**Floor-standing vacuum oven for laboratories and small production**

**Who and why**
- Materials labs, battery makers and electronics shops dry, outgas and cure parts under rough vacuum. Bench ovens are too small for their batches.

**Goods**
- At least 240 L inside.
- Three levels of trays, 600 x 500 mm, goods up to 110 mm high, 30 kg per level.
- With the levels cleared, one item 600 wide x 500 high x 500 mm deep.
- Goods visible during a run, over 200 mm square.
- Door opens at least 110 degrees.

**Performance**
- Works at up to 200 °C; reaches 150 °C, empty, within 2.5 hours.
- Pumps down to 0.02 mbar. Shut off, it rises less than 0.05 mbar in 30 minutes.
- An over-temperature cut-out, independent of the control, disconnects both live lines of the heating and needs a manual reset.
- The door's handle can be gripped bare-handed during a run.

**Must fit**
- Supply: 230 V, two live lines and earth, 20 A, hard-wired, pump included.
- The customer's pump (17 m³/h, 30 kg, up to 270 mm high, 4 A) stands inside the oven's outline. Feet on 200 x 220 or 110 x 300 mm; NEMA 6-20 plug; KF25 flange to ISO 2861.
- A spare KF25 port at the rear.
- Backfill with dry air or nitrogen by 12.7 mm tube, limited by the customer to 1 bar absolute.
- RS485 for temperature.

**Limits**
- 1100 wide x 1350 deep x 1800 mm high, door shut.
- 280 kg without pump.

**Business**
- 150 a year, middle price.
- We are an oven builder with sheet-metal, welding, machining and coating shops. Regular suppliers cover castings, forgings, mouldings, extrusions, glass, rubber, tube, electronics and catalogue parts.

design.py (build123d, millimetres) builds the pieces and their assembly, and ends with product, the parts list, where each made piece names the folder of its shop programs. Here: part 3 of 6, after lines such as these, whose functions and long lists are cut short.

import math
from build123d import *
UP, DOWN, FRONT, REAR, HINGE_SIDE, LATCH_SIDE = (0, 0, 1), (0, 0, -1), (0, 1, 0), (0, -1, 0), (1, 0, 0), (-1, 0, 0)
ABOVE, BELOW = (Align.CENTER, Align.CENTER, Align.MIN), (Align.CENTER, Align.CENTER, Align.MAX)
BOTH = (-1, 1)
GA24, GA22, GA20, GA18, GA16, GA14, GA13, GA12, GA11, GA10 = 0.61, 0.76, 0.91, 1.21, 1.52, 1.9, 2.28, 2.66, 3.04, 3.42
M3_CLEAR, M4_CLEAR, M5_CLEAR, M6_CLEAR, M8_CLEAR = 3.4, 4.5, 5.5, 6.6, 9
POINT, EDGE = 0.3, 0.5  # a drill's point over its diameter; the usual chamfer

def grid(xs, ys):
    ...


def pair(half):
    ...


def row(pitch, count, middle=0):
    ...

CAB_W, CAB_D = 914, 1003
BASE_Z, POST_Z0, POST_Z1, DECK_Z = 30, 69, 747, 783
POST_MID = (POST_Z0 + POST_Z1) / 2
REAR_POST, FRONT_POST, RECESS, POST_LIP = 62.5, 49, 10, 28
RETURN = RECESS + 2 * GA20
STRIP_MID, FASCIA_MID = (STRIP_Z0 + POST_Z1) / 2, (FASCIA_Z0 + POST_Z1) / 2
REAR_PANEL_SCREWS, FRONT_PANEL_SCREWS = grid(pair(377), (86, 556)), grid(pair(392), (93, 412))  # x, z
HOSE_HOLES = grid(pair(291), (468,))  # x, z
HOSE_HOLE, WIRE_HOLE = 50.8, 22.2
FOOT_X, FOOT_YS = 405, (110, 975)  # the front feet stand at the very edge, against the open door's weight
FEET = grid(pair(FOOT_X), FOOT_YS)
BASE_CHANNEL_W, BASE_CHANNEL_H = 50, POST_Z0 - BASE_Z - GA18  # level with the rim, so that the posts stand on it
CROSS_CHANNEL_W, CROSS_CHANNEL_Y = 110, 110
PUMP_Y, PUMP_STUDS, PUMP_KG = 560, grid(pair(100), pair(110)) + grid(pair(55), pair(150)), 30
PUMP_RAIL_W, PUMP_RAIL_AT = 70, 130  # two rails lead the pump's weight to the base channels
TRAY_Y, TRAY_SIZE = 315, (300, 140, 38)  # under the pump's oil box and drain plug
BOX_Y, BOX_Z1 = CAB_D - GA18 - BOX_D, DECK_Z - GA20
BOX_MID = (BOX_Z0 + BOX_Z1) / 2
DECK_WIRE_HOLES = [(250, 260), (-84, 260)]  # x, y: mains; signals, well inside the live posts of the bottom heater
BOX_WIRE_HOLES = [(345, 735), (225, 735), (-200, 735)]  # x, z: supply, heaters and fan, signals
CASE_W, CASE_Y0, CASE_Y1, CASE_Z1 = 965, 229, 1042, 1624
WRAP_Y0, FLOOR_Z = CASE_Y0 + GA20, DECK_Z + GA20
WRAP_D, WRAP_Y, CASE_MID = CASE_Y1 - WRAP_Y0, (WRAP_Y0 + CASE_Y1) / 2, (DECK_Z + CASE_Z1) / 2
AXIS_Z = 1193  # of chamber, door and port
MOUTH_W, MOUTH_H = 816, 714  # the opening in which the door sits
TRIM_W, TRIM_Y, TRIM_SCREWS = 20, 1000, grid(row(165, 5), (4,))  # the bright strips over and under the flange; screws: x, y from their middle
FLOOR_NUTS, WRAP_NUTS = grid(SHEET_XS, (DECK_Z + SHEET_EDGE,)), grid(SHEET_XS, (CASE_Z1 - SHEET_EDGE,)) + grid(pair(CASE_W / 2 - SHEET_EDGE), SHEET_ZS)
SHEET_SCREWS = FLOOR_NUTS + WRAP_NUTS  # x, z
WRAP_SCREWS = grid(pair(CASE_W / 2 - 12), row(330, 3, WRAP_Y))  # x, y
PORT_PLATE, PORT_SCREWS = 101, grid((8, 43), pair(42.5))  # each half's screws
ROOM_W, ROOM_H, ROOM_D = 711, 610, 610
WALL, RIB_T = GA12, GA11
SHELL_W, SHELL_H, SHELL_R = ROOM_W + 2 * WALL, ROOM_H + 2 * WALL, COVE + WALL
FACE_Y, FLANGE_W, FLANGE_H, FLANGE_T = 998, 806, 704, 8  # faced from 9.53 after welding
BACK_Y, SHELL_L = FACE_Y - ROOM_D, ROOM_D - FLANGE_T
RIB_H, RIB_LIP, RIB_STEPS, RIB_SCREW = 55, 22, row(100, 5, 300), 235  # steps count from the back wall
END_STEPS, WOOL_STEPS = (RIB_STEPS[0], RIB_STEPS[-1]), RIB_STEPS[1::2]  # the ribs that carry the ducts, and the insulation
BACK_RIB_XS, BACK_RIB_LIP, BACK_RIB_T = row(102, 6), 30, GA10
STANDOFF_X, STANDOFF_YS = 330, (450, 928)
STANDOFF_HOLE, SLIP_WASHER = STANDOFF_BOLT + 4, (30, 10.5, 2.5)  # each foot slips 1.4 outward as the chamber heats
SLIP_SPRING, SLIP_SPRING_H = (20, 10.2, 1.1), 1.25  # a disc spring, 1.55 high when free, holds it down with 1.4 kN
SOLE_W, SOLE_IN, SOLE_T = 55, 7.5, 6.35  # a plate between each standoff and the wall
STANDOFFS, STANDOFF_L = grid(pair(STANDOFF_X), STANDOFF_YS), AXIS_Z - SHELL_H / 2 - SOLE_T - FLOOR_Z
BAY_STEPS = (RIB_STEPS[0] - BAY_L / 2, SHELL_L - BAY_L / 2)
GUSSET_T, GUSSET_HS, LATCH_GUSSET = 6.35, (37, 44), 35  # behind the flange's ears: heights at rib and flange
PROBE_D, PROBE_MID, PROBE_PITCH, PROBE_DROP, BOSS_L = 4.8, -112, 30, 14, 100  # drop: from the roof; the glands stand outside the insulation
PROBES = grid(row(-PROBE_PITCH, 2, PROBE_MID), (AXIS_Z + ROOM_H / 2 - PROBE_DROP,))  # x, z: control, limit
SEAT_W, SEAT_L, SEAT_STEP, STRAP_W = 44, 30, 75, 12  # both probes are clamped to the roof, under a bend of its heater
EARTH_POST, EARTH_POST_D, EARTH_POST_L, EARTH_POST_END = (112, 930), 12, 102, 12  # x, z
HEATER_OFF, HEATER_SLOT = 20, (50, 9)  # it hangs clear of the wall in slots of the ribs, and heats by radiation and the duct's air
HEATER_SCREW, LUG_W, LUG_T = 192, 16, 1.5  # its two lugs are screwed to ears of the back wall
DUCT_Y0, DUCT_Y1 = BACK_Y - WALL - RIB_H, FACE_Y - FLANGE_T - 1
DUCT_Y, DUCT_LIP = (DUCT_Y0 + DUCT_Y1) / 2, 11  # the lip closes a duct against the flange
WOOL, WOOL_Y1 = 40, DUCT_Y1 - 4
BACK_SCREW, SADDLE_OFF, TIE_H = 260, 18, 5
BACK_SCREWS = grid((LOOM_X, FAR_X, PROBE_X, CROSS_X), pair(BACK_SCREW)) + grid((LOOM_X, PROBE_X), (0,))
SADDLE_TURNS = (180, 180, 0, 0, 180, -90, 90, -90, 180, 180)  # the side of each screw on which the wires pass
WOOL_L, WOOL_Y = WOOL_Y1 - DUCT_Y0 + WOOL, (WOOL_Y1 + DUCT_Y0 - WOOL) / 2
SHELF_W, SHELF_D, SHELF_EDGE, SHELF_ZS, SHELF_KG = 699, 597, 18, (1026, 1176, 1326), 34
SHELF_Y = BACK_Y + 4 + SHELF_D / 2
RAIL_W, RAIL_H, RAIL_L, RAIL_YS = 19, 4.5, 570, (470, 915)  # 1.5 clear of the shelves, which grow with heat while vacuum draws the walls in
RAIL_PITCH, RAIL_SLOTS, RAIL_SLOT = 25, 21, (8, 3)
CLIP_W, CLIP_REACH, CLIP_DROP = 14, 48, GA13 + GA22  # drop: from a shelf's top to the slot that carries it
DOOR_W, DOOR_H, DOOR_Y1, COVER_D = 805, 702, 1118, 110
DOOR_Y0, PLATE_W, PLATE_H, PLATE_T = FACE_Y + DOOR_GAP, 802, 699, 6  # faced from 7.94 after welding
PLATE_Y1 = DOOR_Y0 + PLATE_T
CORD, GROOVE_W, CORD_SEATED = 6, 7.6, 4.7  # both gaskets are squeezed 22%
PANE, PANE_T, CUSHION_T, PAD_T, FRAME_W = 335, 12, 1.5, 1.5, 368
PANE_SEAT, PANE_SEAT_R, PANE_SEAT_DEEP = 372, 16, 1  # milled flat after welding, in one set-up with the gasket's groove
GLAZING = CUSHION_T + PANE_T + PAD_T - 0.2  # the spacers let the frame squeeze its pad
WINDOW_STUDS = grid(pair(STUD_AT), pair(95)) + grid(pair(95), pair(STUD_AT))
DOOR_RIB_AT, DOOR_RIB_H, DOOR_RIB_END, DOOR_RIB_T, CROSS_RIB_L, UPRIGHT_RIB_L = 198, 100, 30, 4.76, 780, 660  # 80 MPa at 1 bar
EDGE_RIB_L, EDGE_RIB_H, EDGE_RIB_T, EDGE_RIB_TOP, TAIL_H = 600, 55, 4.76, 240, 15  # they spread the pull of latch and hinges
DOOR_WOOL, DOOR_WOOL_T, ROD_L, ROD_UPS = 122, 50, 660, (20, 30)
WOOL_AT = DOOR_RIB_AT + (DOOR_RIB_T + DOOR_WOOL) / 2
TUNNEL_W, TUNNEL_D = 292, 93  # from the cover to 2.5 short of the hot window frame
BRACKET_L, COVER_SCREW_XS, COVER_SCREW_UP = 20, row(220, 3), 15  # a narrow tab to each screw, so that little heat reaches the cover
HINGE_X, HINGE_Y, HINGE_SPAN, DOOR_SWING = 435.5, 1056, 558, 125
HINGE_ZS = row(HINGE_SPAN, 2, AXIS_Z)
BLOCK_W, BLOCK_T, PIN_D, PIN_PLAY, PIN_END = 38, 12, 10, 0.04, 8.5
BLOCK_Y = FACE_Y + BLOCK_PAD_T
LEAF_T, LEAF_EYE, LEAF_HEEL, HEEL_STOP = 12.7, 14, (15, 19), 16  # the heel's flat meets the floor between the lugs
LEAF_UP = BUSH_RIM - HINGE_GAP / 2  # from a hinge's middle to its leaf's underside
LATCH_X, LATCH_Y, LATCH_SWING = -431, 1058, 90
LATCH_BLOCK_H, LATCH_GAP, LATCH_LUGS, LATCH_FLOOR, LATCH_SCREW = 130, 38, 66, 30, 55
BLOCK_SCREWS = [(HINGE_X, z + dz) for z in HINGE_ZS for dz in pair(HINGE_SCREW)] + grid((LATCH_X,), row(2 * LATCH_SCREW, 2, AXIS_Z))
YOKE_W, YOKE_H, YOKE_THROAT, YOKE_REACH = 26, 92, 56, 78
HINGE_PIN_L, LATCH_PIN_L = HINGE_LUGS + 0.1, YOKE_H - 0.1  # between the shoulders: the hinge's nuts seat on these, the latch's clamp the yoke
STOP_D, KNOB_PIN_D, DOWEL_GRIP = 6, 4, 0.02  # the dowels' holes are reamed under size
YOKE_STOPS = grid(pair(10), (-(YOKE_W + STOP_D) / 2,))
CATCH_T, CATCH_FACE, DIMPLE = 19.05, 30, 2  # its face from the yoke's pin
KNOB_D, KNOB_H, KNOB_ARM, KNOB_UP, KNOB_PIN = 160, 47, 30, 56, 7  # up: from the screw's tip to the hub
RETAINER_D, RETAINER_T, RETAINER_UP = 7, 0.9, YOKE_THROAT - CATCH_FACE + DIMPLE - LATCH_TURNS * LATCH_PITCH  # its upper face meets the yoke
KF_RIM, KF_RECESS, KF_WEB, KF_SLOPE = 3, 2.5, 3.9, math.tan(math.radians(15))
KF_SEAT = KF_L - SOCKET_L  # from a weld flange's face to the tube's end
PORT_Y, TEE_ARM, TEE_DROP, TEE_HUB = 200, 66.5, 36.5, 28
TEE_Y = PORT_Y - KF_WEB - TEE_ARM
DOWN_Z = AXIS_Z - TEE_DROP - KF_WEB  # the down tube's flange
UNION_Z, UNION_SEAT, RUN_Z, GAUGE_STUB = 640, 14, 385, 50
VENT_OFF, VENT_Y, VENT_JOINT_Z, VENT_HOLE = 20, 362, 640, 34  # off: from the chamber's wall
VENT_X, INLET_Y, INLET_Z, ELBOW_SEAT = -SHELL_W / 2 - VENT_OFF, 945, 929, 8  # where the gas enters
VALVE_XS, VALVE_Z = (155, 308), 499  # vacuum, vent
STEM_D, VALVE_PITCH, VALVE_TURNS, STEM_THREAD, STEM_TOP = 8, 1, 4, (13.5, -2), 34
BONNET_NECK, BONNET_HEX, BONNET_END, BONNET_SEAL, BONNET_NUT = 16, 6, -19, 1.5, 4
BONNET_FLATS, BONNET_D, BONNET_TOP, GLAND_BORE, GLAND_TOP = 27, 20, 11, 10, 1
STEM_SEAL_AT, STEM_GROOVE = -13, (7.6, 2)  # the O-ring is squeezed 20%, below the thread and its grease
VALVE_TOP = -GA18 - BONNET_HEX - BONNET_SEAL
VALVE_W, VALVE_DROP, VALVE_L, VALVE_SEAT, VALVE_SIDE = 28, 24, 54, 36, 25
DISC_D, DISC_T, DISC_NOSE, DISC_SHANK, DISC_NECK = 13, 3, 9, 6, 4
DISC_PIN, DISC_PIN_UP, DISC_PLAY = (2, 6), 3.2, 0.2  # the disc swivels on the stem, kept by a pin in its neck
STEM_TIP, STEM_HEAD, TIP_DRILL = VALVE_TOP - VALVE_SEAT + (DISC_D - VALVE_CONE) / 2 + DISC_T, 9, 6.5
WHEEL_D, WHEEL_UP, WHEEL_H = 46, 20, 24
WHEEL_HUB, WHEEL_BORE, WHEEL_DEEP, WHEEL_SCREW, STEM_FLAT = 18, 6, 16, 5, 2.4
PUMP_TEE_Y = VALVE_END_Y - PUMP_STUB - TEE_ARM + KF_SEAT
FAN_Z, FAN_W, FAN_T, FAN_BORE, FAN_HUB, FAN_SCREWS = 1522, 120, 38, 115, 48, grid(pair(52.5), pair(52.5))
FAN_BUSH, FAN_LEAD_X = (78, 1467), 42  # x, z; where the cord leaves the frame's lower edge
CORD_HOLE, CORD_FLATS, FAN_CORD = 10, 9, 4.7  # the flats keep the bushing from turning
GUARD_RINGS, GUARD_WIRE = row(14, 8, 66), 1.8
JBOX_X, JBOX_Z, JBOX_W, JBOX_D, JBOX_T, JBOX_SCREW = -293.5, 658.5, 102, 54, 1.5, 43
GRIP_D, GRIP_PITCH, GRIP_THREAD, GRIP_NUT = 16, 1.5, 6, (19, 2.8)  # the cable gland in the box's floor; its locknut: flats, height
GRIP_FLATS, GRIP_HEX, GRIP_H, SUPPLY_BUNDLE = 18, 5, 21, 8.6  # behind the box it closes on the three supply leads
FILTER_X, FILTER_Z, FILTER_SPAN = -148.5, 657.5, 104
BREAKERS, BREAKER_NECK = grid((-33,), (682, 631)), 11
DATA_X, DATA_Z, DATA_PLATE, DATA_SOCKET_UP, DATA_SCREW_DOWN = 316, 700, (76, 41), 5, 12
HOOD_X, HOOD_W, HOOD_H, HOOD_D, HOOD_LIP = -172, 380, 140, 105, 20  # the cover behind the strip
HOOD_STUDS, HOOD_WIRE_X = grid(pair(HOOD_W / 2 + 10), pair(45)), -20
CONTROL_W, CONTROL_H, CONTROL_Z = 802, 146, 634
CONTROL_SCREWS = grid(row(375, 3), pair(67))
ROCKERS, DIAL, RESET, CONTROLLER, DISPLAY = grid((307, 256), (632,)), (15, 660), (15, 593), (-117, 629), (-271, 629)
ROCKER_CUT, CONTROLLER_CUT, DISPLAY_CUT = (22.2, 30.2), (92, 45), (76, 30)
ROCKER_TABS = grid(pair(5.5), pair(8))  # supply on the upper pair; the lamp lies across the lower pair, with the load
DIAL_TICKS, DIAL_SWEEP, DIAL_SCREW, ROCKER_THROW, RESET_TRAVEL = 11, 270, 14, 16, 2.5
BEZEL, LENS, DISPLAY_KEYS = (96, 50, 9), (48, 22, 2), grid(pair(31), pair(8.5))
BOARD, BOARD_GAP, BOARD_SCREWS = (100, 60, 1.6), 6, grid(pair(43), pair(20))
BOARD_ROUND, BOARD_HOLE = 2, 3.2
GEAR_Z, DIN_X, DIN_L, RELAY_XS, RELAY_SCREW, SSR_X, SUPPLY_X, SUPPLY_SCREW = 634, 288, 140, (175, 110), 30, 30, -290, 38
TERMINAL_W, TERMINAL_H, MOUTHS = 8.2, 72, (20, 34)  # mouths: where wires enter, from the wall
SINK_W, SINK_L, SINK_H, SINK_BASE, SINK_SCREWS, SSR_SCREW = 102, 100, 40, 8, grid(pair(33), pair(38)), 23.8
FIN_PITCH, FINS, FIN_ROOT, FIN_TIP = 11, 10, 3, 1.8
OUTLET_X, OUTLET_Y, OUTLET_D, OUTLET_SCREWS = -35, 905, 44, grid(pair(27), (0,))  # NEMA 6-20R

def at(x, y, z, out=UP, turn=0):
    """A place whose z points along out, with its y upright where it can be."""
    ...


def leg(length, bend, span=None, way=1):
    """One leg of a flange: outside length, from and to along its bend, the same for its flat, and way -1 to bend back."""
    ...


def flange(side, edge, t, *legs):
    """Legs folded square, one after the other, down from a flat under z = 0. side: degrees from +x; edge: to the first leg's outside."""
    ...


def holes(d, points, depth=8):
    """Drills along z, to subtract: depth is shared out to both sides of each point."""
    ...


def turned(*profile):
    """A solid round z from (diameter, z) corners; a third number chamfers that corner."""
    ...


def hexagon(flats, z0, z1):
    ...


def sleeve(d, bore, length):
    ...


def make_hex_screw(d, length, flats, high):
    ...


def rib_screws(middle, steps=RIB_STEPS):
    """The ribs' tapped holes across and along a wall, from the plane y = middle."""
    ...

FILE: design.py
def make_valve_stem():
    """Drawn shut. Its collar back-seats on the bonnet when it is fully open."""
    collar, land, spigot, root = BONNET_END - VALVE_PITCH * VALVE_TURNS, GLAND_BORE - 0.06, WHEEL_BORE - 0.03, STEM_D - 1.4 * VALVE_PITCH
    (high, low), (below, above) = STEM_THREAD, row(STEM_GROOVE[1], 2, STEM_SEAL_AT)
    head = [(0, STEM_TIP), (DISC_D, STEM_TIP), (DISC_D, STEM_TIP + STEM_HEAD), (8, STEM_TIP + STEM_HEAD), (8, collar - 3), (DISC_D, collar - 3), (DISC_D, collar, 0.3)]
    journal = [(land, collar), (land, below), (STEM_GROOVE[0], below), (STEM_GROOVE[0], above), (land, above), (land, low - 2, EDGE)]
    screw = [(root, low - 2), (root, low), (STEM_D, low), (STEM_D, high, 0.7), (spigot, high), (spigot, STEM_TOP, EDGE), (0, STEM_TOP)]
    with BuildPart() as stem:
        add(turned(*head, *journal, *screw))
        with Locations((0, 0, STEM_TIP)):
            add(turned((0, 0), (DISC_SHANK, 0), (DISC_SHANK, TIP_DRILL), (0, TIP_DRILL + POINT * DISC_SHANK)), mode=Mode.SUBTRACT)
            add(holes(DISC_PIN[0] - DOWEL_GRIP, [at(0, DISC_D / 2, DISC_PIN_UP, FRONT)], DISC_D), mode=Mode.SUBTRACT)
        with Locations((0, -STEM_FLAT, WHEEL_UP + 1)):
            Box(WHEEL_BORE, WHEEL_BORE, WHEEL_DEEP, align=(Align.CENTER, Align.MAX, Align.MIN), mode=Mode.SUBTRACT)  # flat for the set screw
    return stem.part


def make_valve_disc():
    """Its back, on z = 0, bears on the stem's end, which turns on it while the cone stands still in its seat."""
    shank, (low, high) = DISC_SHANK - DISC_PLAY, row(DISC_PIN[0] + 2 * DISC_PLAY, 2, DISC_PIN_UP)
    nose = -DISC_T - (DISC_D - DISC_NOSE) / 2
    neck = [(shank, 0), (shank, low), (DISC_NECK, low), (DISC_NECK, high), (shank, high), (shank, DISC_SHANK, EDGE), (0, DISC_SHANK)]
    return turned((0, nose), (DISC_NOSE, nose), (DISC_D, -DISC_T), (DISC_D, 0), *neck)


def make_valve_knob():
    bore = [(0, WHEEL_DEEP + POINT * WHEEL_BORE), (WHEEL_BORE, WHEEL_DEEP), (WHEEL_BORE, 0, EDGE)]
    with BuildPart() as knob:
        add(turned((WHEEL_HUB, 0, EDGE), (WHEEL_HUB, 10), (WHEEL_D, 12), (WHEEL_D, WHEEL_H), (0, WHEEL_H), *bore))
        fillet(knob.edges().filter_by(GeomType.CIRCLE).group_by(SortBy.RADIUS)[-1], 3)
        add(holes(4, [at(0, -WHEEL_HUB / 2, WHEEL_SCREW, FRONT)], WHEEL_HUB), mode=Mode.SUBTRACT)
    return knob.part


def make_set_screw():
    with BuildPart() as screw:
        add(turned((0, 0), (4, 0), (4, -5.5), (3.1, -6), (0, -6)))
        add(hexagon(2, -2.3, 0), mode=Mode.SUBTRACT)
    return screw.part


# ---------------------------------------------------------------- Fan


def make_fan_frame():
    """It stands on z = 0; its struts and motor plate are on the outlet side, on top."""
    with BuildPart() as frame:
        with BuildSketch(Plane.XY, Plane.XY.offset(FAN_T - 4)):
            RectangleRounded(FAN_W, FAN_W, 6)
        extrude(amount=4)
        Cylinder(FAN_W / 2 - 0.2, FAN_T, align=ABOVE)
        with Locations((FAN_LEAD_X - 2, 9 - FAN_W / 2, 4)):
            Box(16, 18, 12, align=ABOVE)  # terminal housing
        Cylinder(FAN_BORE / 2, FAN_T, align=ABOVE, mode=Mode.SUBTRACT)
        with Locations((0, 0, FAN_T)):
            with PolarLocations((FAN_BORE + FAN_HUB) / 4, 3, 210):
                Box((FAN_BORE - FAN_HUB) / 2 + 2, 5, 4, align=BELOW)
            Cylinder(FAN_HUB / 2, 4, align=BELOW, mode=Mode.SUBTRACT)
        add(holes(4.3, FAN_SCREWS, 2 * FAN_T), mode=Mode.SUBTRACT)
    return frame.part


def make_fan_stator():
    """Motor plate and stator, with the bearings' bore."""
    return turned((0, FAN_T), (FAN_HUB, FAN_T), (FAN_HUB, FAN_T - 4), (FAN_HUB - 7, FAN_T - 4), (FAN_HUB - 7, 4.1), (4.06, 4.1), (4.06, FAN_T - 6), (0, FAN_T - 6))


def make_fan_rotor():
    low, high, tip = 1, FAN_T - 4.5, FAN_BORE / 2 - 1.5
    with BuildPart() as blade:
        for r, lean in ((FAN_HUB / 2 - 8, 56), (tip + 2, 30)):
            half = 0.45 * (high - low) / math.sin(math.radians(lean))
            with BuildSketch(Plane((r, 0, (low + high) / 2), Vector(0, 1, 0).rotate(Axis.X, -lean), HINGE_SIDE)):
                with BuildLine():
                    ThreePointArc((-half, 0), (0, 0.14 * half + 1.4), (half, 0))
                    ThreePointArc((half, 0), (0, 0.14 * half), (-half, 0))
                make_face()
        loft()
        Cylinder(tip, 2 * FAN_T, mode=Mode.INTERSECT)
    with BuildPart() as rotor:
        with Locations((0, 0, low)):
            Cylinder(FAN_HUB / 2, high - low, align=ABOVE)
        with PolarLocations(0, 5):
            add(blade.part)
        add(turned((4, 4), (FAN_HUB - 6, 4), (FAN_HUB - 6, FAN_T), (0, FAN_T), (0, FAN_T - 6.1), (4, FAN_T - 6.1)), mode=Mode.SUBTRACT)
    return rotor.part


def make_fan_guard():
    """Wire rings under two crossed wires that end in eyes."""
    reach = math.hypot(*FAN_SCREWS[0])
    with BuildPart() as guard:
        for d in GUARD_RINGS:
            with Locations((0, 0, 1.3)):
                Torus(d / 2, GUARD_WIRE / 2)
        with BuildSketch(Plane.XY.offset(1.6)):
            for turn in (45, -45):
                Rectangle(2 * reach - 6, GUARD_WIRE, rotation=turn)
        extrude(amount=GUARD_WIRE)
        with Locations(*FAN_SCREWS):
            add(sleeve(9, M4_CLEAR, 2))
            with Locations((0, 0, 2)):
                Cylinder(4.1, 3, align=ABOVE, mode=Mode.SUBTRACT)
    return guard.part


def make_cord_bushing():
    grip = -GA20 - 0.05
    with BuildPart() as bushing:
        add(turned((FAN_CORD, 5.6), (13, 5.6), (13, 0), (CORD_HOLE - 0.1, 0), (CORD_HOLE - 0.1, grip), (CORD_HOLE + 0.9, grip), (8.2, -8.4), (FAN_CORD, -8.4)))
        fillet(bushing.edges().group_by(Axis.Z)[-1], 1.2)
        for flats, half in ((CORD_FLATS + 2.4, ABOVE), (CORD_FLATS - 0.1, BELOW)):
            with GridLocations(0, flats + 4, 1, 2):
                Box(13, 4, 10, align=half, mode=Mode.SUBTRACT)
    return bushing.part


# ---------------------------------------------------------------- Service strip


def tabs(points, z, wide=6.3, length=9):
    """Push-on tabs that stand from z, up or down by the sign of their length."""
    with BuildPart() as blades:
        with Locations(*[(x, y, z + length / 2) for x, y in points]):
            Box(wide, 0.8, abs(length))
    return blades.part


def make_wiring_box():
    """Open toward z = 0, with two tapped ears, knockouts and a raised seat for the earth screw."""
    floor = JBOX_T - JBOX_D
    with BuildPart() as box:
        with BuildSketch():
            RectangleRounded(JBOX_W, JBOX_W, 6)
        extrude(amount=-JBOX_D)
        with BuildSketch():
            RectangleRounded(JBOX_W - 2 * JBOX_T, JBOX_W - 2 * JBOX_T, 6 - JBOX_T)
        extrude(amount=floor, mode=Mode.SUBTRACT)
        with Locations((-JBOX_SCREW, JBOX_SCREW), (JBOX_SCREW, -JBOX_SCREW)):
            Cylinder(7.2, 2, align=BELOW)
            Cylinder(2, 2, align=BELOW, mode=Mode.SUBTRACT)
        with Locations((0, 0, floor)):
            with Locations((-22, 22)):
                Cone(12, 7, 4, align=ABOVE)
            with Locations(*[(x, y, -0.5) for x, y in ((26, 22), (-26, -26), (0, -26), (26, -26))]):
                add(sleeve(WIRE_HOLE, WIRE_HOLE - 2, 1), mode=Mode.SUBTRACT)
            add([holes(6.5, grid((-32, -19, 19, 32), (0,)) + [(0, 19)]), holes(4, [(-22, 22)], 12), holes(GRIP_D + 0.3, [(0, 0)])], mode=Mode.SUBTRACT)
    return box.part


def make_box_gland():
    """Body, seal and dome nut, drawn tightened: a pull on the supply leads goes into the box, not to the breakers' tabs."""
    with BuildPart() as gland:
        Cylinder(GRIP_FLATS / 2 - EDGE, GRIP_H, align=ABOVE)
        fillet(gland.edges().sort_by(Axis.Z)[-1], 3)
        add([hexagon(GRIP_FLATS, 0, GRIP_HEX), hexagon(GRIP_FLATS, GRIP_HEX + 1, GRIP_H - 7.5)])
        add(turned((0, 0), (GRIP_D, 0), (GRIP_D, -GRIP_THREAD, EDGE), (0, -GRIP_THREAD)))
        add(holes(SUPPLY_BUNDLE, [(0, 0)], 2 * GRIP_H), mode=Mode.SUBTRACT)
    return gland.part


def make_mains_filter():
    with BuildPart() as unit:
        Box(FILTER_SPAN + 12, 20, 1, align=ABOVE)
        with BuildSketch():
            RectangleRounded(84, 52, 4)
        extrude(amount=32)
        add(holes(M4_CLEAR, grid(pair(FILTER_SPAN / 2), (0,))), mode=Mode.SUBTRACT)
        add(tabs(grid(pair(30), pair(15)), 32))
    return unit.part


def make_breaker():
    with BuildPart() as unit:
        with Locations((0, 0, -GA18)):
            Box(30, 15, 32, align=BELOW)
            Cylinder(BREAKER_NECK / 2, 8, align=ABOVE)
        add(tabs(grid(pair(9), (0,)), -GA18 - 32, length=-9))
    return unit.part


def make_breaker_button():
    return turned((0, 8 - GA18), (6.5, 8 - GA18), (6.5, 11), (5, 12), (0, 12))


def make_breaker_nut():
    return turned((BREAKER_NECK, 0), (16, 0), (16, 2), (14.5, 3), (BREAKER_NECK, 3))


def d_shell(wide, high):
    with BuildSketch() as shell:
        Trapezoid(wide, high, 80, rotation=180)
        fillet(shell.vertices(), 0.28 * high)
    return shell.sketch


def make_data_plate():
    with BuildPart() as plate:
        with BuildSketch():
            RectangleRounded(*DATA_PLATE, 2)
            with Locations((0, DATA_SOCKET_UP)):
                add(d_shell(19.6, 11), mode=Mode.SUBTRACT)  # D-sub, nine pins
                with Locations(*grid(pair(12.5), (0,))):
                    Circle(1.6, mode=Mode.SUBTRACT)
            with Locations((0, -DATA_SCREW_DOWN)):
                Circle(M4_CLEAR / 2, mode=Mode.SUBTRACT)
        extrude(amount=GA20)
    return plate.part


def make_data_socket():
    with BuildPart() as socket:
        Box(31, 12.5, 4, align=BELOW)
        Box(19, 10.5, 9, align=BELOW)
        extrude(d_shell(17, 8.2), amount=6)
        add(holes(3, grid(pair(12.5), (0,))), mode=Mode.SUBTRACT)
        add(holes(1.1, [(x, y, 6) for count, y in ((5, 1.4), (4, -1.4)) for x in row(2.77, count)]), mode=Mode.SUBTRACT)
    return socket.part


def make_jack_screw():
    with BuildPart() as screw:
        add(make_hex_screw(3, 4.5, 5, 5))
        add(holes(2.4, [(0, 0, 5)]), mode=Mode.SUBTRACT)
    return screw.part


def make_inlet_cover():
    """Shuts the wiring box, filter and breakers off from the pump's bay."""
    w, h = HOOD_W / 2, HOOD_H / 2
    with BuildPart() as cover:
        Box(HOOD_W - 4 * GA20, HOOD_H - 4 * GA20, GA20, align=BELOW)
        add([flange(side, w, GA20, leg(HOOD_D, pair(h - 2 * GA20)), leg(HOOD_LIP, pair(h - 2 * GA20), way=-1)) for side in (0, 180)])
        add([flange(side, h, GA20, leg(HOOD_D - 2, pair(w - 2 * GA20))) for side in (90, 270)])
        add([holes(7, [(x, y, -HOOD_D) for x, y in HOOD_STUDS]), holes(WIRE_HOLE, [(-HOOD_WIRE_X, 0)])], mode=Mode.SUBTRACT)
    return cover.part


# ---------------------------------------------------------------- Control panel


def make_control_panel():
    def seen(x, z):
        return -x, z - CONTROL_Z

    with BuildPart() as panel:
        with BuildSketch():
            RectangleRounded(CONTROL_W, CONTROL_H, 2)
            for size, places in ((ROCKER_CUT, ROCKERS), (CONTROLLER_CUT, [CONTROLLER]), (DISPLAY_CUT, [DISPLAY])):
                with Locations(*[seen(*place) for place in places]):
                    Rectangle(*size, mode=Mode.SUBTRACT)
        extrude(amount=-GA16)
        add([holes(M4_CLEAR, CONTROL_SCREWS), holes(16.2, [seen(*RESET)])], mode=Mode.SUBTRACT)
        with Locations(seen(*DISPLAY)):
            add(holes(M3_CLEAR, BOARD_SCREWS), mode=Mode.SUBTRACT)
        with Locations(seen(*DIAL)):
            add([holes(10, [(0, 0)]), holes(M4_CLEAR, grid(pair(DIAL_SCREW), (0,)))], mode=Mode.SUBTRACT)
            with PolarLocations(24, DIAL_TICKS, 90 - DIAL_SWEEP / 2, DIAL_SWEEP, endpoint=True):
                Box(5, 0.3, 0.6, mode=Mode.SUBTRACT)  # the limit dial's ticks
    return panel.part


def make_rocker_housing():
    wide, high = ROCKER_CUT
    with BuildPart() as housing:
        Box(25, 32, 2.2, align=ABOVE)
        chamfer(housing.edges().group_by(Axis.Z)[-1], 0.5)
        Box(wide - 0.3, high - 0.3, 17, align=BELOW)
        with BuildSketch(Plane.YZ):
            Polygon((high / 2 - 0.2, -GA16), (high / 2 - 0.2, -11), (high / 2 + 0.5, -3), (high / 2 + 0.5, -GA16), align=None)  # snap wedges
            mirror(about=Plane.YZ)
        extrude(amount=5, both=True)
        with Locations((0, 0, -5.7)):
            Box(wide - 1.7, high - 2.3, 10, align=ABOVE, mode=Mode.SUBTRACT)
        add(holes(1.3, [at(0, 0, 1.1, HINGE_SIDE)], wide - 0.8), mode=Mode.SUBTRACT)
        add(tabs(ROCKER_TABS, -17, length=-9))
    return housing.part


def make_rocker():
    """Level, about its pivots."""
    r = ROCKER_CUT[1] / 2 - 1.3
    with BuildPart() as rocker:
        with BuildSketch(Plane.YZ):
            Circle(r)
            Polygon((0, 2), (-r, 4), (-r, -2), (r, -2), (r, 4), align=None, mode=Mode.INTERSECT)
        extrude(amount=ROCKER_CUT[0] / 2 - 1, both=True)
        add(holes(1.2, [at(0, 0, 0, HINGE_SIDE)], ROCKER_CUT[0] - 0.9))
    return rocker.part


def make_thermostat():
    """Its bracket lies behind the panel on z = 0."""
    with BuildPart() as body:
        with BuildSketch():
            RectangleRounded(44, 36, 3)
        extrude(amount=-27)
        Cylinder(9, 30, align=BELOW)
        add(tabs(grid(pair(16), (-10,)), -27, length=-9))
        add([holes(4, grid(pair(DIAL_SCREW), (0,)), 12), holes(6.1, [(0, 0)], 20)], mode=Mode.SUBTRACT)
    return body.part


def make_thermostat_spindle():
    with BuildPart() as spindle:
        add(turned((0, -10), (6, -10), (6, 17.5), (5, 18), (0, 18)))
        with Locations((0, 4.5, 7)):
            Box(6, 6, 12, align=ABOVE, mode=Mode.SUBTRACT)
    return spindle.part


def make_dial_knob():
    """Its skirt hides the thermostat's screws; the pointer and the shaft's flat are toward +y."""
    with BuildPart() as knob:
        with BuildSketch(Plane.XY.offset(5)):
            Circle(14)
            with PolarLocations(14.4, 18, 10):
                Circle(1.5, mode=Mode.SUBTRACT)
        extrude(amount=15)
        add(turned((36.6, 0), (39, 0), (39, 4.2), (28, 6), (0, 6), (0, 3.2), (36.6, 3.2)))
        with Locations((0, 0, -GA16 - 0.6)):
            add(make_thermostat_spindle(), mode=Mode.SUBTRACT)
        with Locations((0, 8, 20)):
            Box(1.2, 10, 0.8, mode=Mode.SUBTRACT)
    return knob.part


def make_reset_body():
    with BuildPart() as body:
        add(turned((12.2, 2), (16.4, 2), (18, 1.2), (18, 0), (16, 0), (16, -15), (14, -15), (14, -26), (0, -26), (0, -3), (12.2, -3)))
        add(tabs(grid((0,), pair(4)), -26, 2.8, -7))
    return body.part


def make_reset_button():
    return turned((0, -0.5), (12, -0.5), (12, 4.5), (11, 5), (0, 5))


def make_controller():
    wide, high = CONTROLLER_CUT
    with BuildPart() as case:
        Box(100, 53, 10, align=ABOVE)
        chamfer(case.edges().group_by(Axis.Z)[-1], 2)
        Box(wide - 0.6, high - 0.6, 80, align=BELOW)
        with Locations((-20, 0, 10)):
            Box(48, 38, 1.6, mode=Mode.SUBTRACT)  # window
        with Locations(*[(x, y, 10) for x, y in grid(row(13, 3, 27), pair(10))]):
            Cylinder(4.5, 2)  # keys
        with Locations(*[(x, y, -80) for x, y in grid(row(10, 6), pair(14))]):
            Box(4, 4, 2, mode=Mode.SUBTRACT)  # terminals
    return case.part


def make_controller_window():
    with BuildPart() as window:
        with Locations((-20, 0, 10)):
            Box(48, 38, 0.8, align=BELOW)
    return window.part


def make_controller_clamp():
    wide, high = CONTROLLER_CUT
    with BuildPart() as clamp:
        with Locations((0, 0, -GA16)):
            Box(wide + 4, high + 4, 10, align=BELOW)
            Box(wide - 0.6, high - 0.6, 10, align=BELOW, mode=Mode.SUBTRACT)
    return clamp.part


def make_display_bezel():
    with BuildPart() as bezel:
        with BuildSketch():
            RectangleRounded(*BEZEL[:2], 3)
        extrude(amount=BEZEL[2])
        chamfer(bezel.edges().group_by(Axis.Z)[-1], 1.2)
        Box(LENS[0] - 4, LENS[1] - 4, 3 * BEZEL[2], mode=Mode.SUBTRACT)
        with Locations((0, 0, BEZEL[2])):
            Box(LENS[0] + 0.4, LENS[1] + 0.4, 2 * LENS[2], mode=Mode.SUBTRACT)
        with Locations(*DISPLAY_KEYS):
            Box(10.6, 12.6, 3 * BEZEL[2], mode=Mode.SUBTRACT)
        add(holes(2.3, BOARD_SCREWS, 15), mode=Mode.SUBTRACT)
    return bezel.part


def make_display_lens():
    with BuildPart() as lens:
        Box(*LENS, align=BELOW)
    return lens.part


def make_display_board():
    with BuildPart() as board:
        with BuildSketch():
            RectangleRounded(*BOARD[:2], BOARD_ROUND)
            with Locations(*BOARD_SCREWS):
                Circle(BOARD_HOLE / 2, mode=Mode.SUBTRACT)
        extrude(amount=BOARD[2])
    return board.part


def make_display_key():
    with BuildPart() as key:
        Box(6, 6, 4, align=ABOVE)
        Cylinder(1.7, 10, align=ABOVE)
        with Locations((0, 0, 9)):
            Box(10, 12, 9, align=ABOVE)
        chamfer(key.edges().group_by(Axis.Z)[-1], 0.8)
    return key.part


# ---------------------------------------------------------------- Control box


def make_din_rail():
    with BuildPart() as rail:
        Box(DIN_L, 27, 7.5, align=ABOVE)
        with Locations((0, 0, 7.5)):
            Box(DIN_L, 35, 1, align=BELOW)
            Box(DIN_L, 25, 6.5, align=BELOW, mode=Mode.SUBTRACT)
        add(holes(M4_CLEAR, grid(pair(DIN_L / 2 - 8), (0,))), mode=Mode.SUBTRACT)
    return rail.part


def make_rail_block(high, deep, mouths=()):
    """Clips over a 35 x 7.5 rail along x; wires enter at +y and -y, at the heights given."""
    with BuildPart() as block:
        with Locations((0, 0, 3)):
            Box(TERMINAL_W, high, deep, align=ABOVE)
            Box(TERMINAL_W, 32, 4.5, align=ABOVE, mode=Mode.SUBTRACT)
        chamfer(block.edges().filter_by(Axis.X).group_by(Axis.Z)[-1], 5)
        with Locations((0, 0, 7.5)):
            Box(TERMINAL_W, 35.1, 1.05, align=BELOW, mode=Mode.SUBTRACT)
        for z in mouths:
            with Locations(*[(0, y, z) for y in pair(high / 2)]):
                Box(5, 2, 6, mode=Mode.SUBTRACT)
            add(holes(4.5, [(0, y, deep + 3) for y in pair(high / 2 + 8 - z)]), mode=Mode.SUBTRACT)
    return block.part


def make_earth_terminal():
    """Two terminals wide: every earth wire has a clamp of its own."""
    with BuildPart() as block:
        with GridLocations(TERMINAL_W, 0, 2, 1):
            add(make_rail_block(TERMINAL_H, 44, MOUTHS))
    return block.part


def make_power_relay():
    with BuildPart() as relay:
        Box(35, 50, 31, align=ABOVE)
        Box(16, 2 * RELAY_SCREW + 10, 1, align=ABOVE)
        add(holes(M4_CLEAR, grid((0,), pair(RELAY_SCREW))), mode=Mode.SUBTRACT)
        add(tabs(grid(pair(10), row(17, 3)), 31))
    return relay.part


def make_solid_state_relay():
    """Its base is on z = 0, the load terminals at -y."""
    with BuildPart() as relay:
        with BuildSketch():
            RectangleRounded(45, 60, 2)
        extrude(amount=23)
        with Locations(*[(0, y, 3) for y in pair(SSR_SCREW + 5)]):
            Box(10, 20, 20, align=ABOVE, mode=Mode.SUBTRACT)
        add(holes(M4_CLEAR, grid((0,), pair(SSR_SCREW))), mode=Mode.SUBTRACT)
        with Locations(*[(x, y, 15) for x, y in grid(pair(12.7), pair(24.3))]):
            Box(11, 12, 8, align=ABOVE, mode=Mode.SUBTRACT)
            Cylinder(3.5, 2.8, align=ABOVE)
    return relay.part


def make_heat_sink():
    """A length of finned profile along y, its flat face on z = 0."""
    with BuildPart() as sink:
        Box(SINK_W, SINK_L, SINK_BASE, align=BELOW)
        with BuildSketch(Plane.XZ):
            with GridLocations(FIN_PITCH, 0, FINS, 1):
                Polygon((-FIN_TIP / 2, -SINK_H), (FIN_TIP / 2, -SINK_H), (FIN_ROOT / 2, -SINK_BASE), (-FIN_ROOT / 2, -SINK_BASE), align=None)
        extrude(amount=SINK_L / 2, both=True)
        add(holes(4, SINK_SCREWS + grid((0,), pair(SSR_SCREW)), 2 * SINK_BASE), mode=Mode.SUBTRACT)
    return sink.part


def make_power_supply():
    with BuildPart() as supply:
        Box(62.5, 51, 28, align=ABOVE)
        Box(2 * SUPPLY_SCREW + 10, 16, 1, align=ABOVE)
        add(holes(M4_CLEAR, grid(pair(SUPPLY_SCREW), (0,))), mode=Mode.SUBTRACT)
        with Locations(*[(x, 25.5, 18) for x in row(10, 5)]):
            Box(5, 2, 5, mode=Mode.SUBTRACT)  # terminals
    return supply.part


def make_pump_outlet():
    with BuildPart() as outlet:
        add(turned((0, 1), (64, 1), (64, 0), (OUTLET_D, 0), (OUTLET_D, -28), (0, -28)))
        add([holes(M4_CLEAR, OUTLET_SCREWS), holes(5.4, [(0, -10)], 36)], mode=Mode.SUBTRACT)
        with Locations(Location((-8, 4, 0)), Location((8, 4, 0), (0, 0, 90))):
            Box(8, 2.2, 36, mode=Mode.SUBTRACT)
    return outlet.part


def make_tie_mount():
    """The bundle lies along y."""
    with BuildPart() as mount:
        Box(19, 19, 1.5, align=ABOVE)
        Box(10, 10, TIE_H, align=ABOVE)
        with Locations((0, 0, 1.5)):
            Box(10, 5, 2, align=ABOVE, mode=Mode.SUBTRACT)
    return mount.part


# ---------------------------------------------------------------- Places

PLACES = {}  # where the copies of each piece stand

# Cabinet
PAN_Z = BASE_Z + GA18
PLACES |= {
    "Base pan": [at(0, CAB_D / 2, BASE_Z, DOWN)],
    "Base channel": [at(x, CAB_D / 2, PAN_Z + BASE_CHANNEL_H) for x in pair(FOOT_X)],
    "Cross channel": [at(0, CROSS_CHANNEL_Y, PAN_Z + BASE_CHANNEL_H, UP, 90)],
    "Pump rail": [at(0, PUMP_Y + side * PUMP_RAIL_AT, POST_Z0, UP, 90 * side) for side in BOTH],
    "Foot boss": [at(x, y, PAN_Z) for x, y in FEET],
    "Hinge side panel": [at(CAB_W / 2, CAB_D / 2, POST_MID, HINGE_SIDE)],
    "Latch side panel": [at(-CAB_W / 2, CAB_D / 2, POST_MID, LATCH_SIDE)],
    "Side stiffener": [at(side * (CAB_W / 2 - GA20), STANDOFF_YS[0], POST_MID, (side, 0, 0)) for side in (1, -1)],
    "Deck": [at(0, CAB_D / 2, DECK_Z)],
    "Deck beam": [at(0, y, BOX_Z1, UP, 90) for y in STANDOFF_YS],
    "Service strip": [at(0, 0, STRIP_MID, REAR)],
    "Fascia": [at(0, CAB_D, FASCIA_MID, FRONT)],
    "Control box": [at(0, BOX_Y, BOX_MID, REAR)],
    "Rear access panel": [at(0, RECESS, POST_Z0, REAR)],
    "Front access panel": [at(0, CAB_D - RECESS, POST_Z0, FRONT)],
    "Rear panel nut": [at(x, RETURN, z, FRONT) for x, z in REAR_PANEL_SCREWS],
    "Front panel nut": [at(x, CAB_D - RETURN, z, REAR) for x, z in FRONT_PANEL_SCREWS],
    "Rear panel screw": [at(x, RECESS, z, REAR) for x, z in REAR_PANEL_SCREWS],
    "Front panel screw": [at(x, CAB_D - RECESS, z, FRONT) for x, z in FRONT_PANEL_SCREWS],
    "Hose bushing": [at(x, RECESS, z, REAR) for x, z in HOSE_HOLES] + [at(0, TEE_Y, DECK_Z)],
    "Wire bushing": [at(x, y, DECK_Z) for x, y in DECK_WIRE_HOLES] + [at(x, BOX_Y, z, REAR) for x, z in BOX_WIRE_HOLES],
    "Pump stud": [at(x, PUMP_Y + y, POST_Z0 - GA14) for x, y in PUMP_STUDS],
    "Pump washer": [at(x, PUMP_Y + y, POST_Z0) for x, y in PUMP_STUDS],
    "Pump nut": [at(x, PUMP_Y + y, POST_Z0 + 1.6) for x, y in PUMP_STUDS],
    "Oil tray": [at(0, TRAY_Y, PAN_Z, DOWN)],
    "Foot stud": [at(x, y, BASE_Z) for x, y in FEET],
    "Foot pad": [at(x, y, BASE_Z) for x, y in FEET],
}

# Case
REVEAL = at(0, CASE_Y1 - GA20, AXIS_Z, FRONT)
TRIMS = [at(0, TRIM_Y, AXIS_Z) * Rot(0, turn, 0) * Pos(0, 0, -MOUTH_H / 2) for turn in (0, 180)]
PORT_HALVES = [at(0, CASE_Y0, AXIS_Z, REAR, turn) for turn in (0, 180)]

PLACES |= {
    "Case floor": [at(0, WRAP_Y, DECK_Z, DOWN)],
    "Case wrap": [at(0, WRAP_Y, CASE_Z1)],
    "Cross reveal": [REVEAL * Rot(0, 0, turn) * Pos(MOUTH_H / 2, 0) for turn in (270, 90)],
    "Hinge reveal": [REVEAL * Rot(0, 0, 180) * Pos(MOUTH_W / 2, 0)],
    "Latch reveal": [REVEAL * Pos(MOUTH_W / 2, 0)],
    "Reveal trim": TRIMS,
    "Trim screw": [trim * Pos(x, y, GA24) for trim in TRIMS for x, y in TRIM_SCREWS],
    "Floor nut": [at(x, WRAP_Y0 + GA20, z, FRONT) for x, z in FLOOR_NUTS],
    "Wrap nut": [at(x, WRAP_Y0 + GA20, z, FRONT) for x, z in WRAP_NUTS] + [at(x, y, FLOOR_Z + GA20) for x, y in WRAP_SCREWS],
    "Wrap screw": [at(x, y, DECK_Z, DOWN) for x, y in WRAP_SCREWS],
    "Rear sheet": [at(0, CASE_Y0, CASE_MID, REAR)],
    "Rear sheet screw": [at(x, CASE_Y0, z, REAR) for x, z in SHEET_SCREWS],
    "Port plate": PORT_HALVES,
    "Port plate screw": [half * Pos(x, y, GA18) for half in PORT_HALVES for x, y in PORT_SCREWS],
}

# Chamber
OUTWARD = (UP, DOWN, HINGE_SIDE, LATCH_SIDE)
WALLS = [Plane(Vector(0, BACK_Y, AXIS_Z) + Vector(out) * (SHELL_H if out[2] else SHELL_W) / 2, FRONT, out).location for out in OUTWARD]  # x runs forward
DUCTS = [wall * Pos(DUCT_Y - BACK_Y, 0, RIB_H + GA24) * Rot(0, 0, -90) for wall in WALLS]
WOOL_BOARDS = [duct * Pos(0, WOOL_Y - DUCT_Y, lap) for duct, lap in ((DUCTS[0], 0), (DUCTS[2], GA24), (DUCTS[3], GA24))]
WOOL_WASHERS = [duct * Pos(x, y, WOOL) for duct in DUCTS[:1] + DUCTS[2:] for x, y in rib_screws(DUCT_Y, WOOL_STEPS)]
SADDLES = [at(x, DUCT_Y0 - WOOL, AXIS_Z + z, REAR, turn) for (x, z), turn in zip(BACK_SCREWS, SADDLE_TURNS)]
UNDER_BEAMS = [at(x, y, BOX_Z1 - GA14, DOWN) for x, y in STANDOFFS]
BOSSES = [at(x, BACK_Y - WALL, z, REAR) for x, z in PROBES]
PROBE_SEAT = at(PROBE_MID, BACK_Y + SEAT_STEP, PROBES[0][1] + PROBE_D / 2, DOWN)
RAILS = [(side * (ROOM_W / 2 - RAIL_H), y, (-side, 0, 0)) for side, y in grid(BOTH, RAIL_YS)]
RAIL_Z = SHELF_ZS[1] - CLIP_DROP + RAIL_SLOT[1] / 2 + RAIL_PITCH
PLACES |= {
    "Chamber top": [at(0, BACK_Y + SHELL_L / 2, AXIS_Z + SHELL_H / 2)],
    "Chamber bottom": [at(0, BACK_Y + SHELL_L / 2, AXIS_Z - SHELL_H / 2, DOWN)],
    "Chamber back": [at(0, BACK_Y, AXIS_Z, REAR)],
    "Chamber flange": [at(0, FACE_Y, AXIS_Z, FRONT)],
    "Long rib": [wall * Pos(step, 0, RIB_H) for wall in WALLS[:2] for step in RIB_STEPS],
    "Side rib": [wall * Pos(step, 0, RIB_H) for wall in WALLS[2:] for step in RIB_STEPS],
    "Back rib": [at(x, DUCT_Y0, AXIS_Z, REAR, 0 if x > 0 else 180) for x in BACK_RIB_XS],
    "Back bar": [at(0, BACK_Y - WALL, z, REAR) for z in row(ROOM_H + WALL, 2, AXIS_Z)],
    "Port brace": [at(0, DUCT_Y0 + 2 * BACK_RIB_T, AXIS_Z, REAR)],
    "Flange gusset": [wall * Pos(BAY_STEPS[1], y) for wall, half in zip(WALLS[2:], (HINGE_SPAN / 2, LATCH_GUSSET)) for y in pair(half)],
    "Standoff sole": [at(x, BACK_Y + step, FLOOR_Z + STANDOFF_L) for x, step in grid(pair(STANDOFF_X - SOLE_IN), BAY_STEPS)],
    "Standoff": [at(x, y, FLOOR_Z) for x, y in STANDOFFS],
    "Standoff washer": UNDER_BEAMS,
    "Standoff spring": [place * Pos(0, 0, SLIP_WASHER[2]) for place in UNDER_BEAMS],
    "Standoff bolt": [place * Pos(0, 0, SLIP_WASHER[2] + SLIP_SPRING_H) for place in UNDER_BEAMS],
    "Probe boss": BOSSES,
    "Earth post": [at(EARTH_POST[0], BACK_Y - WALL, EARTH_POST[1], REAR)],
    "Probe seal": [boss * Pos(0, 0, BOSS_L) for boss in BOSSES],
    "Thermocouple": [BOSSES[0] * Pos(0, 0, BOSS_L + 1)],
    "Limit bulb": [BOSSES[1] * Pos(0, 0, BOSS_L + 1)],
    "Probe seat": [PROBE_SEAT],
    "Probe strap": [PROBE_SEAT * Pos(0, 0, PROBE_D)],
    "Probe screw": [PROBE_SEAT * Pos(0, 0, PROBE_D + GA11)],
    "Heater": WALLS,
    "Heater screw": [wall * at(-WALL - LUG_T, y, HEATER_OFF, LATCH_SIDE) for wall in WALLS for y in pair(HEATER_SCREW)],
    "Top duct": DUCTS[:1],
    "Bottom duct": DUCTS[1:2],
    "Side duct": DUCTS[2:],
    "Duct screw": [duct * Pos(x, y) for duct in DUCTS for x, y in rib_screws(DUCT_Y, END_STEPS)],
    "Bottom insulation": [at(0, WOOL_Y, FLOOR_Z)],
    "Top insulation": WOOL_BOARDS[:1],
    "Side insulation": WOOL_BOARDS[1:],
    "Back insulation": [at(0, DUCT_Y0, AXIS_Z, REAR)],
    "Insulation spacer": [place * Pos(0, 0, -WOOL) for place in WOOL_WASHERS + SADDLES],
    "Insulation washer": WOOL_WASHERS,
    "Tie saddle": SADDLES,
    "Insulation screw": [place * Pos(0, 0, 1) for place in WOOL_WASHERS + SADDLES],
    "Shelf rail": [at(x, y, RAIL_Z, out) for x, y, out in RAILS],
    "Shelf clip": [at(x, y, z - CLIP_DROP, out) for x, y, out in RAILS for z in SHELF_ZS],
    "Shelf": [at(0, SHELF_Y, z) for z in SHELF_ZS],
}

# Door
DOOR = at(0, PLATE_Y1, AXIS_Z, FRONT)  # the plate's outer face
WINDOW = DOOR * Pos(0, 0, -PANE_SEAT_DEEP)
QUARTERS = [DOOR * Rot(0, 0, turn) for turn in (0, 90, 180, 270)]
DOOR_BOARDS = [quarter * at(WOOL_AT, 0, *((DOOR_WOOL_T, DOWN) if k % 2 else (0, UP))) for k, quarter in enumerate(QUARTERS)]
RODS = [quarter * at(WOOL_AT, 0, ROD_UPS[k % 2], FRONT) for k, quarter in enumerate(QUARTERS)]
ROD_ENDS = [rod * at(0, 0, side * (WOOL_AT + DOOR_WOOL / 2), (0, 0, side)) for rod in RODS for side in BOTH]
LATCH = at(LATCH_X, LATCH_Y, AXIS_Z)
LATCH_TIP = at(LATCH_X, LATCH_Y + CATCH_FACE - DIMPLE, AXIS_Z, FRONT)
PLACES |= {
    "Door plate": [DOOR * Pos(0, 0, -PLATE_T)],
    "Door gasket": [at(0, FACE_Y + CORD_SEATED - CORD / 2, AXIS_Z, FRONT)],
    "Door cross rib": [DOOR * Pos(0, y) for y in pair(DOOR_RIB_AT)],
    "Door upright rib": [DOOR * at(x, 0, 0, UP, 90) for x in pair(DOOR_RIB_AT)],
    "Door edge rib": [DOOR * at(x, 0, 0, UP, 90) for x in pair((CROSS_RIB_L + EDGE_RIB_T) / 2)],
    "Cover bracket": [DOOR * Rot(0, 0, turn) * at(GA20 - DOOR_H / 2, y, 0, DOWN) for turn, y in grid((90, 270), COVER_SCREW_XS)],
    "Window gasket": [WINDOW * Pos(0, 0, CUSHION_T - CORD_SEATED + CORD / 2)],
    "Window cushion": [WINDOW],
    "Window pane": [WINDOW * Pos(0, 0, CUSHION_T)],
    "Window pad": [WINDOW * Pos(0, 0, CUSHION_T + PANE_T)],
    "Window frame": [WINDOW * Pos(0, 0, GLAZING)],
    "Window stud": [WINDOW * Pos(x, y) for x, y in WINDOW_STUDS],
    "Window spacer": [WINDOW * Pos(x, y) for x, y in WINDOW_STUDS],
    "Spacer sleeve": [WINDOW * Pos(x, y) for x, y in WINDOW_STUDS],
    "Window nut": [WINDOW * Pos(x, y, GLAZING + GA10) for x, y in WINDOW_STUDS],
    "Door latch insulation": DOOR_BOARDS[:1],
    "Door side insulation": DOOR_BOARDS[1:],
    "Door corner insulation": [DOOR * Pos(x, y) for x, y in grid(pair(WOOL_AT), pair(WOOL_AT))],
    "Tie rod": [rod * Pos(0, 0, ROD_L / 2) for rod in RODS],
    "Tie rod washer": ROD_ENDS,
    "Tie rod nut": [place * Pos(0, 0, 1) for place in ROD_ENDS],
    "Door cover": [at(0, DOOR_Y1, AXIS_Z, FRONT)],
    "Window reveal": [quarter * Pos(TUNNEL_W / 2, 0, DOOR_Y1 - GA20 - PLATE_Y1) for quarter in QUARTERS],
    "Cover screw": [at(x, PLATE_Y1 + COVER_SCREW_UP, AXIS_Z + side * DOOR_H / 2, (0, 0, side)) for side, x in grid(BOTH, COVER_SCREW_XS)],
    "Hinge leaf": [at(HINGE_X, HINGE_Y, z + LEAF_UP) for z in HINGE_ZS],
    "Hinge bush": [at(HINGE_X, HINGE_Y, z + LEAF_UP) for z in HINGE_ZS],
    "Hinge block": [at(HINGE_X, HINGE_Y, z) for z in HINGE_ZS],
    "Hinge washer": [at(HINGE_X, HINGE_Y, HINGE_ZS[1] + LEAF_UP + LEAF_T)],
    "Hinge pin": [at(HINGE_X, HINGE_Y, z) for z in HINGE_ZS],
    "Hinge nut": [at(HINGE_X, HINGE_Y, z + side * HINGE_PIN_L / 2, (0, 0, side)) for side, z in grid(BOTH, HINGE_ZS)],
    "Block pad": [at(x, FACE_Y, z, FRONT) for x, z in BLOCK_SCREWS],
    "Block screw": [at(x, BLOCK_Y + BLOCK_T, z, FRONT) for x, z in BLOCK_SCREWS],
    "Latch block": [LATCH],
    "Stop dowel": [LATCH * Pos(x, y, LATCH_GAP / 2) for x, y in YOKE_STOPS],
    "Latch catch": [LATCH],
    "Thrust cup": [LATCH_TIP * Pos(0, 0, DIMPLE)],
    "Latch yoke": [LATCH],
    "Latch cap": [LATCH],
    "Latch pin": [LATCH],
    "Latch nut": [LATCH * at(0, 0, side * YOKE_H / 2, (0, 0, side)) for side in BOTH],
    "Latch screw": [LATCH_TIP],
    "Screw retainer": [LATCH_TIP * Pos(0, 0, RETAINER_UP - RETAINER_T) * Rot(0, 0, 180)],
    "Latch knob": [LATCH_TIP * Pos(0, 0, KNOB_UP)],
    "Knob pin": [LATCH_TIP * at(0, -12, KNOB_UP + KNOB_PIN, FRONT)],
}

# Plumbing
VALVES = [at(x, CAB_D, VALVE_Z, FRONT) for x in VALVE_XS]
VALVE_ENDS = [valve * at(0, 0, VALVE_TOP - VALVE_L, DOWN) for valve in VALVES]
VALVE_SIDES = [valve * at(0, -VALVE_DROP, VALVE_TOP - VALVE_SIDE, REAR) for valve in VALVES]
TEES = [at(0, TEE_Y, AXIS_Z), at(VALVE_XS[0], PUMP_TEE_Y, VALVE_Z)]  # behind the chamber, and for the pump
GAUGE_Y = TEE_Y + UNION_SEAT + GAUGE_STUB + KF_SEAT
KF40_JOINTS = [at(0, PORT_Y - KF_WEB / 2, AXIS_Z, REAR)]
KF25_JOINTS = [*[tee * at(0, -TEE_ARM - KF_WEB / 2, 0, REAR, 10) for tee in TEES], at(0, TEE_Y, DOWN_Z + KF_WEB / 2, UP, -25)]
KF16_JOINTS = [at(VENT_X, VENT_Y, VENT_JOINT_Z), at(0, GAUGE_Y + KF_WEB / 2, UNION_Z, REAR)]
